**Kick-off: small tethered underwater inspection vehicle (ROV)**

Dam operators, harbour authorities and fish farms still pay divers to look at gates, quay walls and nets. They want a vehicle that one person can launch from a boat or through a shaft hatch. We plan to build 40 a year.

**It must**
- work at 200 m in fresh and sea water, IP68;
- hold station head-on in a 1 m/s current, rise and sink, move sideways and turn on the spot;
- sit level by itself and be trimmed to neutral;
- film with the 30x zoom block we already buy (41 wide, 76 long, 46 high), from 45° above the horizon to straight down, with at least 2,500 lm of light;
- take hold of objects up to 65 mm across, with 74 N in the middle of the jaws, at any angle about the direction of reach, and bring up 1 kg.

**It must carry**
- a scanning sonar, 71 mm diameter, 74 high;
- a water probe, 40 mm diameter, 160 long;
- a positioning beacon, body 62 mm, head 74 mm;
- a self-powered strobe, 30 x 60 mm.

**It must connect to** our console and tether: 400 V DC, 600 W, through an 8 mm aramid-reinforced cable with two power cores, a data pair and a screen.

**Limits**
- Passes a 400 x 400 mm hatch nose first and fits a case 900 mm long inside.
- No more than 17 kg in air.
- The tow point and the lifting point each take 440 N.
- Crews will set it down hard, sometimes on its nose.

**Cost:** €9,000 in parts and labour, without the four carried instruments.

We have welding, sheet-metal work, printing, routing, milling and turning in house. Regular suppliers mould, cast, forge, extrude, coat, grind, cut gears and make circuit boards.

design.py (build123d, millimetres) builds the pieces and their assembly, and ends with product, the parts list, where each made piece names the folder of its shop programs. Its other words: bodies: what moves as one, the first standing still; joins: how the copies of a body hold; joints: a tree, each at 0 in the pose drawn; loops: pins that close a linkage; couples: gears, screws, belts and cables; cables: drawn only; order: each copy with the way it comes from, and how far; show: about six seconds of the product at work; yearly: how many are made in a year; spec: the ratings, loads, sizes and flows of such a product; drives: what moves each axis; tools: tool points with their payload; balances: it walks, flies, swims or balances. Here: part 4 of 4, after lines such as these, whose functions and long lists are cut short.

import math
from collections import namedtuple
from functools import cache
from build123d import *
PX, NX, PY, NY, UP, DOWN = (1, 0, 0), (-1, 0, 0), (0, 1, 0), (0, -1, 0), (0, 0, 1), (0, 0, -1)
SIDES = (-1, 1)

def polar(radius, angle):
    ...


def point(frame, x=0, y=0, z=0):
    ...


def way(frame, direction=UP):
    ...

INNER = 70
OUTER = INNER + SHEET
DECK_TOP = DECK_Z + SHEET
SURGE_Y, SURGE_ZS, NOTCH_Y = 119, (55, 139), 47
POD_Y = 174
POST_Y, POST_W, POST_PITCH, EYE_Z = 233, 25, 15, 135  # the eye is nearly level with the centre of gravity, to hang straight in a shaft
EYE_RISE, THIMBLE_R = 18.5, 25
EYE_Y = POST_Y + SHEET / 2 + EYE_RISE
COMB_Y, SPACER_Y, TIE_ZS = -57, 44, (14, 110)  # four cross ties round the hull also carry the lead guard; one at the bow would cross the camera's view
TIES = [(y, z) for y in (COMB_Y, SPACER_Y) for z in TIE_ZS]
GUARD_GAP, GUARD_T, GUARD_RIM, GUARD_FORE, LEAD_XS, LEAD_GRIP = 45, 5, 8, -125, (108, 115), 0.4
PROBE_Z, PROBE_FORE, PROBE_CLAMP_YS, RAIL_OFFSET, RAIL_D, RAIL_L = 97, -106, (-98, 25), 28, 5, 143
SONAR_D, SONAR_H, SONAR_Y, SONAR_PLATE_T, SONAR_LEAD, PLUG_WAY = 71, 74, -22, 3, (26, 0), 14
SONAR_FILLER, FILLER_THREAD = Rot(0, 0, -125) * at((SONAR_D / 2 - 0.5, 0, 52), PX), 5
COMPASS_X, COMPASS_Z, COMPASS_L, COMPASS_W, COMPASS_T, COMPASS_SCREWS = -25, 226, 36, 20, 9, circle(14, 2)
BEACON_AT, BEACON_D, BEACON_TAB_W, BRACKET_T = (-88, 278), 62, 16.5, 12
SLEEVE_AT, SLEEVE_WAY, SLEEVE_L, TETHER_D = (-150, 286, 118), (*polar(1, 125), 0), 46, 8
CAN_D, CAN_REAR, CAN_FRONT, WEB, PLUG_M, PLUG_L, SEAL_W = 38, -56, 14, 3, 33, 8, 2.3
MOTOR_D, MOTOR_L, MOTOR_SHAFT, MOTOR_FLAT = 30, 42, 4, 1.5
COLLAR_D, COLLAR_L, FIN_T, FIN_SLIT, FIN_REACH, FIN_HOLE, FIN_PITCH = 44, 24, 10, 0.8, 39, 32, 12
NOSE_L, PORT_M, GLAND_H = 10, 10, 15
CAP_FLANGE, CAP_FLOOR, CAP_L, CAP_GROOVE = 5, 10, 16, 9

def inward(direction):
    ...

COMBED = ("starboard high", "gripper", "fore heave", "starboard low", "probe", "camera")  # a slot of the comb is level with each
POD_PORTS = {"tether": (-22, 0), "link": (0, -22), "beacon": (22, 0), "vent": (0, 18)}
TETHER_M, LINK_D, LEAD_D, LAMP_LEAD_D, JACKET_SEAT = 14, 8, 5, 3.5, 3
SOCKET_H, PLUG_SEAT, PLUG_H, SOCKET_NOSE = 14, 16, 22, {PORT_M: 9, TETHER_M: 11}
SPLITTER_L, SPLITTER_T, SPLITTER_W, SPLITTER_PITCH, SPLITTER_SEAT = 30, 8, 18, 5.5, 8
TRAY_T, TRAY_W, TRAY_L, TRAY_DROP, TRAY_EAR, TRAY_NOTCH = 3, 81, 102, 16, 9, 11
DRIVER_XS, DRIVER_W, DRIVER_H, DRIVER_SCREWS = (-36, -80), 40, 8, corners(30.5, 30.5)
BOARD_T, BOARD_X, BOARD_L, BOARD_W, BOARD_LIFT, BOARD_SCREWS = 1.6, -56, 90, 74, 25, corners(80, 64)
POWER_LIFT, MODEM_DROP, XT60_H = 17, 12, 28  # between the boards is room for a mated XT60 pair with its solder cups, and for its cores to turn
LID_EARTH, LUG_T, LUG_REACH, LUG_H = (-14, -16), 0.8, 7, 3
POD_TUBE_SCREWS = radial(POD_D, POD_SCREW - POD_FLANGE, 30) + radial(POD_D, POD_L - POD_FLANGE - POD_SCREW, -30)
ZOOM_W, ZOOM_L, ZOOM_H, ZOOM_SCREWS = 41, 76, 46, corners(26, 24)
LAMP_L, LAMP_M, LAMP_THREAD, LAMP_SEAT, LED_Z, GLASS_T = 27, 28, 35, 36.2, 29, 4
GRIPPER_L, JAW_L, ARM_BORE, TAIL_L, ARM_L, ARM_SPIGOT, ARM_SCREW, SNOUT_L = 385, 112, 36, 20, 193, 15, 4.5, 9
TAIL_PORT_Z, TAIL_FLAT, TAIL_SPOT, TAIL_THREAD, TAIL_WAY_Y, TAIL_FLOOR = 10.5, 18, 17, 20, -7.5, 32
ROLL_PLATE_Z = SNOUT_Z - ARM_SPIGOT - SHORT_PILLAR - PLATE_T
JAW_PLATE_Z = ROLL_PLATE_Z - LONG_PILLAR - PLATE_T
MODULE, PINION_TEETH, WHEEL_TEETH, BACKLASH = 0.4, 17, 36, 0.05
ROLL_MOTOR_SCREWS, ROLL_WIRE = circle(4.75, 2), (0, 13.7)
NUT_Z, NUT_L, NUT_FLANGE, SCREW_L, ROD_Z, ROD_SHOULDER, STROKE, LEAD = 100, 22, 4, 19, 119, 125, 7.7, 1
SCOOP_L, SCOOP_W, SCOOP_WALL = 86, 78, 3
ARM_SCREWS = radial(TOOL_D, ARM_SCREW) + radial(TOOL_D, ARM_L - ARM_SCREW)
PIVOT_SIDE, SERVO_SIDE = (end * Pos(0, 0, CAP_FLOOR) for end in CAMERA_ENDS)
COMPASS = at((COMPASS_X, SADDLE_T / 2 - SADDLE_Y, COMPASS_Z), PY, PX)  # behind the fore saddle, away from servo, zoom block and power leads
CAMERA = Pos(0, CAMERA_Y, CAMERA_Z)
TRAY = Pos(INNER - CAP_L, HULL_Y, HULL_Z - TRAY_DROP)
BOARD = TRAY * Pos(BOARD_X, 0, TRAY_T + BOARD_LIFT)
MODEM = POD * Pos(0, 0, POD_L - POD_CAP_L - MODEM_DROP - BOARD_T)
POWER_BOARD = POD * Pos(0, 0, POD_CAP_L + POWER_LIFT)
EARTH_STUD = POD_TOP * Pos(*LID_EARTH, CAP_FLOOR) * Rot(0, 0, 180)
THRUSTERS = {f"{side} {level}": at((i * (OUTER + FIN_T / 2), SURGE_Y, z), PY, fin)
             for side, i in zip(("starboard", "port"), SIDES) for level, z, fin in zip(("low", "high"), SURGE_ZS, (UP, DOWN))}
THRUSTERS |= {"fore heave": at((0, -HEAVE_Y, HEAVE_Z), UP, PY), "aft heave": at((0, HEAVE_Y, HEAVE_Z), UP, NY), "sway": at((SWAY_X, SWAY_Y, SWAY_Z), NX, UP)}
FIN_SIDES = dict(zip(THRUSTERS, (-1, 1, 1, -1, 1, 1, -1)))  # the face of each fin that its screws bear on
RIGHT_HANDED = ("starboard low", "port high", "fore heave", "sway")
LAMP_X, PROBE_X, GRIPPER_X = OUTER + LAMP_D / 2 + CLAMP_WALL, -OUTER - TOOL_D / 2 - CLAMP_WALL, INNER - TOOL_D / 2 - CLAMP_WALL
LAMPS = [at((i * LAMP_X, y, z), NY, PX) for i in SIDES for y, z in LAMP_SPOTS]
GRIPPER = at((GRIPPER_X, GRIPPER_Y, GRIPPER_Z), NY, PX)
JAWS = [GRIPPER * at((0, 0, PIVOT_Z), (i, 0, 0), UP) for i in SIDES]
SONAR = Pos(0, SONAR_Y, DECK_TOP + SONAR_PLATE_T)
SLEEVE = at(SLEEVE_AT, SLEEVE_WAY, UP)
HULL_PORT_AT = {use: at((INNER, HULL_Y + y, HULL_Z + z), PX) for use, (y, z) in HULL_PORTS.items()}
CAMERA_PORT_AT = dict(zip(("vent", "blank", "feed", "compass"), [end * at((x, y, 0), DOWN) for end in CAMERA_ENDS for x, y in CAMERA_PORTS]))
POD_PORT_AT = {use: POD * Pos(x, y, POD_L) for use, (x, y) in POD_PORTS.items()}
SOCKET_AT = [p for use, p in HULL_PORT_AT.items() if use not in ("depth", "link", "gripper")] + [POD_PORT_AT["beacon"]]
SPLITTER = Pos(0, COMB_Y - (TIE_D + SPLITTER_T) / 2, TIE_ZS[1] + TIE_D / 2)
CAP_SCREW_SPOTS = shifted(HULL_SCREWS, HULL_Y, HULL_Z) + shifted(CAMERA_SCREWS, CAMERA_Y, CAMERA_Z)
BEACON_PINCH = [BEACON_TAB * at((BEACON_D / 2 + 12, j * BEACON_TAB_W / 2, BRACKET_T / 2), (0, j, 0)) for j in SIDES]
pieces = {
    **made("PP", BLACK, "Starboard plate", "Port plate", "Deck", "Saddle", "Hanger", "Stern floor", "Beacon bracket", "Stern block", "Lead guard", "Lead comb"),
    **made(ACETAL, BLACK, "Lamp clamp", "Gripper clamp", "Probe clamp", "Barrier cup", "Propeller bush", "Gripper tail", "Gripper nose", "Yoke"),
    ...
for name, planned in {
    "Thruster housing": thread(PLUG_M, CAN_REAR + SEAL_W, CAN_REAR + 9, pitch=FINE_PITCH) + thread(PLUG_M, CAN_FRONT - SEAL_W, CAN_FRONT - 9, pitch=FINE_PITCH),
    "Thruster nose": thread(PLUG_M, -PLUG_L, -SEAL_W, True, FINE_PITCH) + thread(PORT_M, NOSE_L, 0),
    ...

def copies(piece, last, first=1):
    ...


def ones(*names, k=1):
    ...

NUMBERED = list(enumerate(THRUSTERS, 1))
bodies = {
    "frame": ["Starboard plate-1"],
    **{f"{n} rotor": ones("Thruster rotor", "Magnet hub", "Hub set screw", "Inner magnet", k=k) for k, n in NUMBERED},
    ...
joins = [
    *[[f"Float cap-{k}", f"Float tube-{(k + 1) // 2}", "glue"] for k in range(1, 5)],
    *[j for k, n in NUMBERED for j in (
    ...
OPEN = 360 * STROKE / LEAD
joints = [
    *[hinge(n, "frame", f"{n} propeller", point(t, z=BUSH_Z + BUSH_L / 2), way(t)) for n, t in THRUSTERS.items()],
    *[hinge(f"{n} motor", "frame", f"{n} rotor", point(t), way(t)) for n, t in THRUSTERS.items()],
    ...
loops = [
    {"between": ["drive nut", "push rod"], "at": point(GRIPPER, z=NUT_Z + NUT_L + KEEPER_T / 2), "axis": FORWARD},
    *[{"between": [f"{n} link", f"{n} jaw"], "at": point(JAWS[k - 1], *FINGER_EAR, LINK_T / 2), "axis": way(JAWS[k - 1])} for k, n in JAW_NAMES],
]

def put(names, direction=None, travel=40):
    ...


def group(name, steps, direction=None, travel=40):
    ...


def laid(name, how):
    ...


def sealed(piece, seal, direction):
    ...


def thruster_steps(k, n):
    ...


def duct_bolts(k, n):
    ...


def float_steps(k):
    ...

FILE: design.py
def lamp_steps(k):
    return [put(f"Lamp body-{k}"), *[put(f"{p}-{k}", NY) for p in ("LED module", "Lamp O-ring", "Lamp glass", "Lamp bezel")],
            put(f"Lamp penetrator-{k}", PY), put(f"Lamp clamp-{k}", PY, 50)]


def jaw_steps(k):
    side, other = way(JAWS[k - 1]), way(JAWS[k - 1], DOWN)
    return [put(f"Scoop-{k}"), put(f"Jaw link-{k}", PY), put(f"Link pin-{k}", side, 60), put(f"Jaw finger-{2 * k - 1}", other, 50), put(f"Jaw finger-{2 * k}", side, 50),
            put(copies("Scoop screw", 2 * k, 2 * k - 1), other, 60), put(copies("Scoop nut", 2 * k, 2 * k - 1), side)]


hull_steps = [
    *sealed("Hull port cap-1", "Hull O-ring-2", NX), put("Link penetrator-1", PX), put(copies("Lead socket", len(SOCKET_AT) - 1) + ones("Gripper socket", "Depth sensor"), PX),
    *group("electronics", [put("Tray-1"), put(copies("Shunt regulator", 2), DOWN), put(copies("Regulator screw", 4), DOWN), put(copies("Motor driver", 2), UP),
                           put(copies("Driver screw", 8), UP), put(copies("Board standoff", 4), UP), put("Control board-1", UP), put(copies("Board screw", 4), UP)], NX),
    put(copies("Tray screw", 2), NX, 120), put("Hull tube-1", NX, 140), *group("blind end", [*sealed("Hull blind cap-1", "Hull O-ring-1", PX), put("Test plug-1", NX)], NX)]
# Converter and power board are both screwed to the pod's base before the pins are soldered. The wires from the lid are long enough to be plugged in below the tube.
pod_steps = [
    *sealed("Pod lid-1", "Pod O-ring-2", DOWN), put(ones("Tether connector", "Link socket") + ["Test plug-2", f"Lead socket-{len(SOCKET_AT)}"], UP),
    put("Earth lug-1", DOWN), put("Earth screw-1", DOWN), put(copies("Modem standoff", 4), DOWN), put("Tether modem-1", DOWN), put(copies("Modem screw", 4), DOWN),
    put("Pod tube-1", DOWN, 100), put("Pod liner-1", DOWN, 90),
    *group("pod base", [*sealed("Pod base-1", "Pod O-ring-1", UP), put("Thermal pad-1", UP), put("Converter-1", UP), put(copies("Converter screw", 4), UP),
                        put(copies("Power standoff", 4), UP), put("Power board-1", UP), put(copies("Board screw", 8, 5), UP)], DOWN, 70),
    *[put(f"{piece}-{k}", n) for k, (_, n) in enumerate(POD_TUBE_SCREWS, 1) for piece in ("Bonding washer", "Pod tube screw")]]
# Likewise all of the camera housing's electrics stand on its port cap; no wire goes to the starboard one.
camera_steps = [
    *sealed("Camera cap-2", "Camera O-ring-2", NX), put(ones("Camera penetrator", "Compass penetrator"), PX), put("Servo bracket-1", NX), put(copies("Bracket screw", 4, 3), NX),
    put(ones("Tilt servo", "Tilt servo output"), NX), put(copies("Servo screw", 2), NX), put("Cradle-1", NX), {"put": copies("Horn screw", 2), "path": [[-12, 0, 0], [0, -60, 0]]}, put("Tilt pin-1", NX),
    put("Zoom camera-1", UP, 90), put(copies("Camera screw", 4), DOWN), put("Corrector lens-1", NY), put("Camera tube-1", NX, 140),
    *group("pivot end", [*sealed("Camera cap-1", "Camera O-ring-1", PX), put(copies("Test plug", 4, 3), NX),
                         put("Pivot bracket-1", PX), put("Tilt bush-1", PX), put(copies("Bracket screw", 2), PX)], NX, 60)]
gripper_steps = [
    *sealed("Gripper nose-1", "Gripper O-ring-2", PY),
    *group("spindle", [put("Roll spindle-1"), put(ones("Thrust bearing", "Thrust bearing race"), NY, 50), put("Spindle O-ring-1", NY)], PY, 60),
    put("Yoke washer-1", NY), put("Yoke-1", NY), put("Yoke set screw-1", UP), put(copies("Short pillar", 3), PY),
    put(copies("Bridge spacer", 2), PY), put("Pinion bridge-1", UP), put(copies("Bridge screw", 2), PY),
    *group("roll drive", [put("Roll plate-1"), put(ones("Roll gearmotor", "Roll gearmotor shaft"), PY), put(copies("Roll motor screw", 2), NY),
                          put("Roll pinion-1", NY), put("Pinion set screw-1", UP)], PY),
    put(copies("Roll plate screw", 3), PY, 60), put(copies("Guide pillar", 2), PY, 60),
    *group("rod", [*sealed("Push rod-1", "Rod O-ring-1", NY), put("Keeper-1", UP), put("Drive nut-1", PY), put(copies("Keeper screw", 2), NY, 150)], PY, 170),
    *group("jaw drive", [put("Jaw plate-1"), put("Wire grommet-1", PY), put(ones("Jaw gearmotor", "Lead screw"), PY), put(copies("Jaw motor screw", 2), NY),
                         put("Jaw buffer-1", NY)], PY),
    put(copies("Jaw plate screw", 2), PY, 70),
    put("Crosshead-1", NY, 60), *group("jaws", [*jaw_steps(1), *group("lower scoop", jaw_steps(2), DOWN)], NY, 60), put("Crosshead pin-1", PX, 60), put("Crosshead set screw-1", UP),
    put("Jaw pivot-1", NX, 70), put("Pivot nut-1", PX), put("Gripper tube-1", PY, 190), put(copies("Gripper clamp", 2), PY, 100),
    *group("tail", [*sealed("Gripper tail-1", "Gripper O-ring-1", NY), put("Gripper penetrator-1", UP)], PY)]
gripper_steps += [put(f"Gripper tube screw-{k}", way(GRIPPER, n)) for k, (_, n) in enumerate(ARM_SCREWS, 1)]
deck_steps = [put("Deck-1"), put("Mid buoyancy block-1", DOWN), put(copies("Foam washer", 4, 3), DOWN), put(copies("Mid foam screw", 2), DOWN, 60)]
for h, (k, n) in enumerate(NUMBERED[4:], 1):
    deck_steps += group(f"{n} thruster", [*thruster_steps(k, n), put(f"Hanger-{h}", way(THRUSTERS[n], (0, -FIN_SIDES[n], 0))), *duct_bolts(k, n)], DOWN, 160)
deck_steps += [put(copies("Hanger screw", 5) + ["Long hanger screw-1"], UP), put("Buoyancy block-1", DOWN, 60),
               put(copies("Foam washer", 2), DOWN), put(copies("Foam screw", 2), DOWN, 70)]
# Wiring: each unit is closed on the bench with its own lead, whose plug passes the windows of the frame; the plugs go in last.
# Service: vent hull and camera housing through the starboard plate, unplug the starboard thrusters and the probe, draw the two starboard lamps from their clamps,
# take off that float and undo the side's tie, saddle and floor screws. It then lifts away with its two unwired caps, and both tubes slide off.
order = [
    put("Port plate-1"), put(copies("Barrel nut", 4, 3) + copies("Threaded insert", 4, 3), PX), put(copies("Threaded insert", 6, 5), NX),
    *group("gripper", gripper_steps, NX), put(copies("Clamp washer", 6, 5), NX), put(copies("Gripper clamp screw", 2), NX), put(copies("Heel screw", 2), PX),
    *group("hull", hull_steps, NX, 90), *group("camera housing", camera_steps, NX, 90), put(copies("Housing screw", 2 * len(CAP_SCREW_SPOTS), len(CAP_SCREW_SPOTS) + 1), PX),
    *group("stern", [put("Stern floor-1"), put(copies("Barrel nut", 8, 5), DOWN),
                     *group("post", [put("Stern post-1"), put("Towing eye-1", PY), put("Eye nut-1", NY)], UP), put(copies("Post screw", 2), DOWN),
                     *group("power pod", pod_steps, NY, 100), put(copies("Pod foot screw", 3), DOWN), put("Anode-1", DOWN), put("Anode screw-1", DOWN)], PY, 120),
    put(copies("Floor screw", 4, 3), PX), put(copies("Saddle", 2), UP, 70), put(["Saddle screw-2", "Saddle screw-4"], UP, 70), put("Compass-1", PY), put(copies("Compass screw", 2), PY),
    *group("deck", deck_steps, NX, 200), put(copies("Deck screw", 4), UP),
    *group("starboard side", [put("Starboard plate-1"), put(copies("Barrel nut", 2) + copies("Threaded insert", 2) + copies("Threaded insert", 8, 7), NX),
                              put("Trim weight-1", PX), put(copies("Weight screw", 2), PX), put(copies("Cross tie", len(TIES)), PX), put(copies("Tie screw", len(TIES)), NX)], NX, 160),
    put(copies("Housing screw", len(CAP_SCREW_SPOTS)) + copies("Floor screw", 2), NX), put(["Saddle screw-1", "Saddle screw-3"], UP, 70),
    put("Trim weight-2", PX), put(copies("Weight screw", 4, 3), PX),
    *[s for k, n in NUMBERED[:4] for s in (*group(f"{n} thruster", thruster_steps(k, n), NX if k < 3 else PX, 80), *duct_bolts(k, n))],
    *[s for k in (1, 2) for s in group(f"float {k}", float_steps(k), (0.6 * SIDES[k - 1], 0, 0.8), 100)],
    put(copies("Float screw", 4), DOWN),
    *[s for k, side in enumerate((NX, NX, PX, PX), 1) for s in (put(f"Lamp peg-{k}", side), *group(f"lamp {k}", lamp_steps(k), side, 60),
                                                                put(f"Clamp washer-{k}", side), put(f"Lamp clamp screw-{k}", side))],
    *group("probe", [put(ones("CTD probe", "CTD end cap")), put("Probe clamp-2", NY, 160), put("Probe clamp-1", NY), put("Guard rail-1", NY, 160),
                     put("Rail nut-1", NY), put("Rail nut-2", PY)], NX, 70),
    put(copies("Clamp washer", 8, 7), NX), put(copies("Probe clamp screw", 2), NX),
    *group("sonar", [put(ones("Sonar head", "Sonar transducer")), put("Filler screw-1", way(SONAR_FILLER)), put("Sonar plate-1", DOWN), put(copies("Sonar screw", 3), DOWN)], UP),
    put(ones("Strobe", "Strobe lamp"), UP), put(copies("Fitting screw", 6), UP), put("Beacon bracket-1", UP), put(copies("Beacon bracket screw", 2), UP),

    *group("stern block", [put("Recovery staple-1"), put(["Staple nut-1", "Staple nut-3"], DOWN), put(["Staple washer-1", "Staple washer-3"], DOWN),
                           put("Stern block-1", DOWN), put(["Staple washer-2", "Staple washer-4"], DOWN), put(["Staple nut-2", "Staple nut-4"], DOWN)], UP),
    put(copies("Block screw", 4), UP), put("Lifting washer-1", NX), put("Lifting washer-2", PX), put(copies("Lifting screw", 2), UP, 60),
    put(ones("Beacon body", "Beacon band", "Beacon transducer"), UP, 60), put("Beacon screw-1", way(BEACON_PINCH[0])), put("Beacon nut-1", way(BEACON_PINCH[1]), 10),
    {**put("Tether thimble-1", PY), "turn": {"at": [-THIMBLE_R, EYE_Y, EYE_Z], "axis": PY, "angle": 180}}, laid("Tether seizing-1", "wound"), put("Tether sleeve-1", SLEEVE_WAY, 50),
    {"put": ["Lamp splitter-1"], "path": [[0, -8, 0], [-150, 0, 40]]}, laid("Cable tie-1", "tied"),
    put("Lead comb-1", PX), put(copies("Lead plug", len(SOCKET_AT) - 1) + ["Gripper plug-1"], PX),
    *[{"put": [name], "path": [[0, 0, 15], [45, 130, 0]]} for name in ("Link plug-1", f"Lead plug-{len(SOCKET_AT)}")],
    put(copies("Guard spacer", 2), PX), put("Lead guard-1", PX), put(copies("Guard screw", 4), PX, 80),
]


# ---------------------------------------------------------------- product: cables
def lead(d, *spots, finish="black rubber"):
    """A cable on the frame along straights through these corners, bent at three diameters."""
    spots = [Vector(*s) for s in spots]
    ways = [(b - a).normalized() for a, b in zip(spots, spots[1:])]
    marks = [(spots[0], ways[0])]
    for corner, before, after in zip(spots[1:], ways, ways[1:]):
        reach = 3.05 * d * math.tan(math.radians(before.get_angle(after)) / 2)
        marks += [(corner - before * reach, before), (corner + after * reach, after)]
    return cord(d, finish, *marks, (spots[-1], ways[-1]))


def cord(d, finish, *marks):
    return {"d": d, "finish": finish, "through": [[body[0] if body else "frame", [round(v, 2) for v in p], [round(v, 4) for v in Vector(*w).normalized()]] for p, w, *body in marks]}


def cores(d, *spots, colours=("red", "black")):
    """Wires that lie side by side along one way."""
    spots = [Vector(*s) for s in spots]
    ways = [(b - a).normalized() for a, b in zip(spots, spots[1:])]
    across = min((a.cross(b).normalized() for a in ways for b in (*ways, Vector(1, 2, 3)) if a.cross(b).length > 0.1), key=lambda n: max(abs(n.dot(w)) for w in ways))
    return [lead(d, *[s + across * d * (k - (len(colours) - 1) / 2) for s in spots], finish=f"{colour} rubber") for k, colour in enumerate(colours)]


def from_hull(use, x):
    """From the seat of a lead in its plug or penetrator straight out to x, or from a socket's tails straight in."""
    return point(HULL_PORT_AT[use], z=JACKET_SEAT if use == "link" else PLUG_SEAT if x > INNER else -CAP_FLOOR / 2), point(HULL_PORT_AT[use], z=x - INNER)


def combed(use, layer, z):
    """Forward through the comb in the inner or outer layer, and up to z beside the leads of the other slots."""
    x, level = LEAD_XS[layer], point(HULL_PORT_AT[use])[2]
    y = COMB_Y - 21 - (LEAD_D + 2) * [point(HULL_PORT_AT[slot])[2] for slot in COMBED].index(level)
    return *from_hull(use, x), (x, y, level), (x, y, z)


def to_lamp(k, bend, z):
    """From the splitter up to z, out through the side's window and forward."""
    side, (x, y, level) = SIDES[k // 2], point(SPLITTER, z=SPLITTER_PITCH * SIDES[1 - k % 2])
    return ((side * (SPLITTER_L / 2 - SPLITTER_SEAT), y, level), (side * bend, y, level), (side * (bend + 8), -74, z), (side * LAMP_X, -74, z), (side * LAMP_X, -120, z),
            point(LAMPS[k], z=-GLAND_H - 18), point(LAMPS[k], z=LED_Z))


def to_motor(name, room):
    return point(THRUSTERS[name], z=CAN_REAR - NOSE_L - GLAND_H - room), point(THRUSTERS[name], z=-MOTOR_L)


def camera_port(use, x):
    return point(CAMERA_PORT_AT[use], z=x - INNER)


def pod_port(use, z):
    return point(POD_PORT_AT[use], z=z)


def down_to(board, spot, height):
    return point(board, *spot, BOARD_T + height), point(board, *spot, BOARD_T)


def in_pod(*spots):
    """Heights are over the power board."""
    return [point(POWER_BOARD, x, y, BOARD_T + z) for x, y, z in spots]


def tether_core(i):
    """From the tether's connector past the modem, round a service loop under it and down into its pole of the 400 V plug."""
    (x, y), side = TERMINALS["tether"], i * 0.9
    return [*[point(POD_PORT_AT["tether"], side - 1, -side, z) for z in (TAILS, -20)],
            *in_pod((side - 31, -12 - side, 46), (side - 31, -12 - side, 28), (side - 24, 12 - side, 31), (12 + side, 12 - side, 31), (12 + side, y, 31 + side),
                    *[(x - i * 3.81, y, z) for z in (31 + side, 0)])]


def link_core(i):
    """From the link's socket past the modem, round a service loop under it and down into the XT60 plug."""
    side, high = i * 1.6, XT60_H + 9
    return [*[point(POD_PORT_AT["link"], 0, -side, z) for z in (TAILS, -21)],
            *in_pod((30, -14 - side, 51), (30, -14 - side, XT60_H + 1), (-12 - side, -26 - side, XT60_H + 1), (-12 - side, i * 3.6, high),
                    *[(TERMINALS["link"][0], i * 3.6, z) for z in (high, 0)])]


def to_driver(k, across):
    """The nearer driver takes its leads at its edge, the farther one from above."""
    if k == 0:
        return [point(TRAY, DRIVER_XS[0] + DRIVER_W / 2 + x, across, TRAY_T + 5) for x in (8, 0)]
    return [point(TRAY, x, across, TRAY_T + DRIVER_H + z) for x, z in ((-12, 10), (DRIVER_XS[1] + 12, 10), (DRIVER_XS[1] + 12, 0))]


def coil(angle):
    """The camera's lead lies in a loose coil round the servo, which opens and closes with the tilt."""
    y, z = polar(34, angle)
    return point(CAMERA, 47 - angle / 50, y, z), (-1.15, -z, y)


def in_arm(*spots):
    return [point(GRIPPER, *s) for s in spots]


SOCKETS = {"probe": (37, -19), "gripper": (37, -6), "camera": (37, 14), "lamps": (30, -31), "sonar": (29, -16), "depth": (29, 1), "link": (29, 18),
           "drivers": (-39, 0), "leak": (-39, -20), "feed": (12, 30.5)}  # on the control board
TERMINALS = {"tether": (-5, 26), "link": (17, 0), "modem": (14, -23), "beacon": (14, 23)}  # on the power board
SLEEVE_BORES = [[point(SLEEVE, i * TETHER_D / 2, 0, j * SLEEVE_L / 2) for j in SIDES] for i in SIDES]
SURGE_X, INBOARD = OUTER + FIN_T / 2, inward(SLEEVE_WAY)
SPLICE = point(SPLITTER, SPLITTER_L / 2 - SPLITTER_SEAT)
TAILS = -CAP_FLOOR / 2
ARM_ENTRY = (0, TAIL_FLAT - CAP_FLOOR / 2, TAIL_PORT_Z)

# Rails
#   400 V, 1.5 A: console > tether > power board (2 A fuse, reverse diode, capacitor, bleed resistors) > converter, bolted to the pod's base under that board.
#   The tether's connector has five contacts: two for the 400 V, two for the data pair, and an earth contact that makes first and breaks last.
#   Earth: the tether's screen > that contact > a stud in the pod's lid > serrated washers > tube and base > the converter's baseplate. All after the converter is 24 V or less.
#   24 V, 25 A: converter (current-limited) > power board (capacitor, suppressor diode) > link lead (2 x 2.5 mm2) > both motor drivers > control board (5 A resettable fuse).
#   Braking: a shunt regulator on each driver's terminals holds this rail to 26.5 V. Together they take 700 W; four thrusters reversing return under 590 W, 7 J in all.
#   24 V, 0.5 A twice: power board > a resettable fuse each > modem, beacon.
#   24 V, switched: control board > an electronic fuse each, which a short or the controller switches off > sonar (0.54 A), CTD probe (0.24 A), lamps (3 A).
#   12 V and 5 V, 1 A each, short-circuit proof: control board > camera lead > zoom camera; servo and compass.   A second 5 V, 1 A: controller and depth sensor.
# Loads
#   Four surge motors, up to 5.4 A each while heave and sway idle, limited to 7 A (0.2 N m; the coupling slips at 0.35) on a 20 ms ramp: driver 1 (10 A a channel), a three-core 0.75 mm2 lead each.
#   Two heave motors and the sway motor: driver 2, likewise, but the controller holds them to 3 A each. The controller reads both drivers' current and keeps the sum under 600 W.
#   It shares thrust between the upper and lower surge pairs and the heave pair so as to keep the vehicle level.
#   Roll and jaw gearmotors: two bridges on the control board, limited to 0.11 and 0.53 A, four-core gripper lead. Their shunts tell the controller of a stall.
#   Twelve-core camera lead: tilt servo with its potentiometer, compass (I2C, on through a four-core lead), zoom and focus (RS-485), and the encoded video
#   on a twisted pair, which goes from its socket straight to the link lead and the modem. The depth sensor, in the hull's cap, has an I2C bus of its own.
#   Four lamps (1.7 A, dimmed by a MOSFET on the control board): one lead to the splitter. Sonar (stepper and index sensor inside) and CTD probe: a lead each.
#   Link, camera, sonar and probe each have their own UART and a terminated, biased RS-485 pair.
# Stop: the console's latching button and insulation monitor cut the 400 V; the watchdog stops all drives when the link is silent.
# The console, the firmware, the leak probe and the wires' plugs on the boards are left out
cables = [
    cord(TETHER_D, "#f7efb0 rubber", ((-290, 470, 180), (0.62, -0.72, -0.28)), (SLEEVE_BORES[0][1], INBOARD), (SLEEVE_BORES[0][0], INBOARD),
         ((-85, 254, 112), (1, -0.15, -0.04)), *[((x - THIMBLE_R, EYE_Y, EYE_Z + z), (-z, 0, x)) for x, z in (polar(THIMBLE_R, a) for a in range(-90, 91, 45))],
         ((-81, 250, 141), (-0.8, -0.1, -0.6)), (SLEEVE_BORES[1][0], SLEEVE_WAY), (SLEEVE_BORES[1][1], SLEEVE_WAY), ((-169, 328, 128), (0.1, 1, 0.3)),
         ((-140, 351, 142), (1, 0.1, 0.35)), ((-80, 332, 166), (0.8, -0.55, 0.2)), ((-24, 236, 174.5), NY), ((-22, POD_Y + 24.5, 174.5), NY),
         (pod_port("tether", 26), DOWN), (pod_port("tether", -5), DOWN)),
    lead(LINK_D, *from_hull("link", 110), (110, 68, PROBE_Z), (45, 68, PROBE_Z), (45, 85, 172), pod_port("link", 48), pod_port("link", PLUG_SEAT)),
    lead(LEAD_D, *combed("starboard low", 0, 103), (-15, -108, 103), (-52, -124, 55), (-SURGE_X, -124, 55), to_motor("starboard low", 0)[1]),
    lead(LEAD_D, *combed("starboard high", 0, 119), (-SURGE_X, -78, 119), (-SURGE_X, 6, 119), *to_motor("starboard high", 10)),
    lead(LEAD_D, *from_hull("port low", 116), (116, 23, SURGE_ZS[0]), *to_motor("port low", 15.5)),
    lead(LEAD_D, *from_hull("port high", 120), *to_motor("port high", 20)),
    lead(LEAD_D, *combed("fore heave", 0, 94), *to_motor("fore heave", 16)),
    lead(LEAD_D, *from_hull("aft heave", 108), (108, 83, PROBE_Z), (45, 83, PROBE_Z), *to_motor("aft heave", 18)),
    lead(LEAD_D, *from_hull("sway", 108), *to_motor("sway", 29)),
    lead(LEAD_D, *combed("camera", 0, 0)[:-1], camera_port("feed", 108), camera_port("feed", 65)),
    lead(LAMP_LEAD_D, camera_port("compass", 65), camera_port("compass", 112), (112, -105, 160), (40, -105, 160), *[point(COMPASS, 55, 0, z) for z in (40, COMPASS_T / 2)],
         point(COMPASS, COMPASS_L / 2, 0, COMPASS_T / 2)),
    lead(LEAD_D, *combed("gripper", 0, 104), *in_arm((0, 49, TAIL_PORT_Z), ARM_ENTRY)),
    lead(LEAD_D, *combed("sonar", 1, 160), (45, -72, 160), point(SONAR, *SONAR_LEAD, -73), point(SONAR, *SONAR_LEAD)),
    lead(LEAD_D, *combed("probe", 0, 94), (-15, -120, 94), (-44, -136, 66), (PROBE_X, -136, 66), (PROBE_X, -136, PROBE_Z), (PROBE_X, PROBE_FORE - 8, PROBE_Z)),
    lead(LEAD_D, *combed("lamps", 1, 141), (48, -74, 141), point(SPLITTER, 38), SPLICE),
    lead(LEAD_D, pod_port("beacon", PLUG_SEAT), pod_port("beacon", 46), (27, 250, 176), (*BEACON_AT, 200), (*BEACON_AT, DECK_TOP - 26)),
    *[lead(LAMP_LEAD_D, *to_lamp(k, *way_out)) for k, way_out in enumerate([(28, 148), (48, 134)] * 2)],
]
PHASES = ("red", "black", "blue")  # the thrusters' 24 V phases
looms = [
    # in the lamps' splitter
    *[cores(1.2, SPLICE, point(SPLITTER, i * (SPLITTER_L / 2 - SPLITTER_SEAT), 0, j * SPLITTER_PITCH)) for i in SIDES for j in SIDES],

    # in the power pod, past the modem's long sides; each wire to the power board has a service loop
    [lead(1.6, *tether_core(i), finish=f"{colour} rubber") for i, colour in zip(SIDES, ("red", "black"))],
    [lead(2.9, *link_core(i), finish=f"{colour} rubber") for i, colour in zip(SIDES, ("black", "red"))],
    cores(1, *reversed(down_to(POWER_BOARD, TERMINALS["modem"], 16)), *in_pod((8, -6, 16), (8, 6, 22), (2, 0, 26), (6, -28, 22)), point(MODEM, 12, -27, -5), point(MODEM, 12, -27)),
    cores(1, *reversed(down_to(POWER_BOARD, TERMINALS["beacon"], 16)), *in_pod((33, 10, 16), (33, -6, 22), (26, -6, 26), (30, 16, 32), (30, 12, 46)),
          pod_port("beacon", -20), pod_port("beacon", TAILS)),
    *[cores(1, *[point(POD_PORT_AT[use], -2, 0, z) for z in (TAILS, -14)], *[point(MODEM, POD_PORTS[use][0] / 3, POD_PORTS[use][1] / 3, z) for z in (14, 7)]) for use in ("link", "beacon")],
    [lead(2.2, *[point(POD_PORT_AT["tether"], 2.6, 0, z) for z in (TAILS, -17)], *[point(MODEM, -4, 0, z) for z in (15, 7)], finish="grey rubber")],  # sheathed data pair
    [lead(1.6, *[point(POD_PORT_AT["tether"], 1.8, -2.5, z) for z in (TAILS, -20)], *[point(EARTH_STUD, LUG_REACH, 0, z) for z in (10, LUG_H)], finish="green rubber")],

    # in the hull
    *[cores(1.3, *from_hull(use, 53), *to_driver(k, across), colours=PHASES) for use, k, across in (
        ("starboard high", 0, -9.5), ("starboard low", 0, -5), ("port low", 0, 5), ("port high", 0, 9.5), ("fore heave", 1, -9), ("sway", 1, -3), ("aft heave", 1, 9))],
    *[cores(2.4, *from_hull("link", 53), *to_driver(k, 3 * k)) for k in (0, 1)],
    cores(1.2, *from_hull("link", 54), *down_to(BOARD, SOCKETS["link"], 18)),
    *[cores(1.2, *from_hull(use, 50), point(BOARD, 51, SOCKETS[use][1], BOARD_T + 18), *down_to(BOARD, SOCKETS[use], 18)) for use in ("probe", "gripper", "camera", "sonar", "lamps")],
    cores(1, *[point(HULL_PORT_AT["depth"], z=z) for z in (-CAP_FLOOR, -20)], point(BOARD, 51, SOCKETS["depth"][1], BOARD_T + 18), *down_to(BOARD, SOCKETS["depth"], 18)),
    *[cores(1.8, *[point(TRAY, x, -y, z) for y, z in ((DRIVER_W / 2, -10), (TRAY_W / 2 + 3, -10), (TRAY_W / 2 + 3, TRAY_T + 5), (DRIVER_W / 2, TRAY_T + 5))]) for x in DRIVER_XS],
    [lead(2.2, *from_hull("camera", 46), *reversed(from_hull("link", 46)), finish="grey rubber")],  # the video's twisted pair
    cores(1.6, *reversed(down_to(BOARD, SOCKETS["feed"], 14)), *[point(BOARD, SOCKETS["feed"][0], y, z) for y, z in ((43, BOARD_T + 14), (43, -20), (DRIVER_W / 2, -20))]),
    *[cores(1, *reversed(down_to(BOARD, (SOCKETS["drivers"][0], y), 12)), point(BOARD, -48, y, BOARD_T + 12), point(BOARD, -48, y, -11),
            *[point(BOARD, x - BOARD_X - 10, y, z) for z in (-11, DRIVER_H - BOARD_LIFT)]) for x, y in zip(DRIVER_XS, (0, 6))],

    # in the camera housing
    cores(1, camera_port("feed", 65), camera_port("feed", 48), *[point(SERVO_SIDE, 3, y, 12) for y in (18, 6)], colours=("red", "black", "white")),
    cores(1, *[camera_port("feed", x) for x in (65, 52)], *[camera_port("compass", x) for x in (52, 65)]),
    [cord(2.5, "black rubber", *[(camera_port("feed", x), NX) for x in (65, 57)], *[coil(a) for a in range(30, 331, 60)],
          *[(*coil(a), "camera") for a in range(450, 691, 60)], *[(point(CAMERA, x, 30, 0), NX, "camera") for x in (23, ZOOM_W / 2)])],

    # in the gripper
    cores(1.1, *in_arm(ARM_ENTRY, (0, TAIL_WAY_Y, TAIL_PORT_Z), (0, TAIL_WAY_Y, JAW_PLATE_Z - 50))),
    cores(1, *in_arm(ARM_ENTRY, *[(0, TAIL_WAY_Y + 1.2, z) for z in (TAIL_PORT_Z, 35.5)], (*ROLL_WIRE, 35.5), (*ROLL_WIRE, ROLL_PLATE_Z - 44))),
]  # signal cores run with their supply pairs
cables += [core for loom in looms for core in loom]

product = {
    "name": "Tethered inspection ROV",
    "yearly": 40,
    "pieces": pieces,
    "bodies": bodies,
    "joins": joins,
    "joints": joints,
    "loops": loops,
    "couples": [{"follows": "roll motor", "drive": "gripper roll", "ratio": -WHEEL_TEETH / PINION_TEETH, "between": ["Roll pinion-1", "Roll spindle-1"]},
                {"follows": "nut travel", "drive": "jaw screw", "ratio": -LEAD / 360, "between": ["Drive nut-1", "Lead screw-1"]},
                *[{"follows": f"{n} motor", "drive": n, "ratio": 1, "between": ones("Inner magnet", "Outer magnet", k=k)} for k, n in NUMBERED]],
    "drives": [
        *[{"joint": n, "by": ones("Thruster motor", "Thruster rotor", k=k), "rated": 0.15, "peak": 0.2, "speed": 42000} for k, n in NUMBERED],
        {"joint": "camera tilt", "by": ones("Tilt servo", "Tilt servo output"), "rated": 0.1, "peak": 0.3, "speed": 120},
        {"joint": "sonar scan", "by": ones("Sonar head", "Sonar transducer"), "rated": 0.02, "peak": 0.03, "speed": 90},
        {"joint": "gripper roll", "by": ones("Roll gearmotor", "Roll gearmotor shaft"), "rated": 0.6, "peak": 0.85, "speed": 100},
        {"joint": "jaw screw", "by": ones("Jaw gearmotor", "Lead screw"), "rated": 0.35, "peak": 0.5, "speed": 1000},
    ],
    "tools": [{"on": "Scoop-2", "at": point(GRIPPER, z=GRIPPER_L - SCOOP_L / 2), "payload_kg": 1}],
    "balances": True,  # it swims
    "cables": cables,
    "order": order,
    "show": [
        {"move": {**{n: 720 if n in RIGHT_HANDED else -720 for n in THRUSTERS}, "sonar scan": 180, "camera tilt": -60, "jaw screw": OPEN}, "seconds": 3},
        {"move": {**{n: 1440 if n in RIGHT_HANDED else -1440 for n in THRUSTERS}, "sonar scan": 270, "camera tilt": 80, "gripper roll": 135}, "seconds": 1.5},
        {"move": {**{n: 2160 if n in RIGHT_HANDED else -2160 for n in THRUSTERS}, "sonar scan": 360, "camera tilt": 20, "gripper roll": 360, "jaw screw": 0}, "seconds": 3},
    ],
    "spec": {"grams": 14800, "volts": 400, "watts": 600, "ip": 68,
             # 74 N in the middle of each scoop; eye and staple lift three times the vehicle's weight; the heave thrusters pull on the jaws with 29 N;
             # set down nose first at 2 g, the vehicle lands on the lower scoop with 96 N
             "work": [{"drive": "jaw screw", "by": "motor", "out": "upper jaw", "travel": 19.6, "newtons": 2 * 74 * (JAW_L - SCOOP_L / 2), "rated": 350}],
             "loads": [{"on": "Towing eye-1", "newtons": 440, "way": PY}, {"on": "Recovery staple-1", "newtons": 440, "way": UP},
                       {"on": "Scoop-2", "newtons": 29, "way": DOWN}, {"on": "Scoop-2", "newtons": 96, "way": UP}]},
}
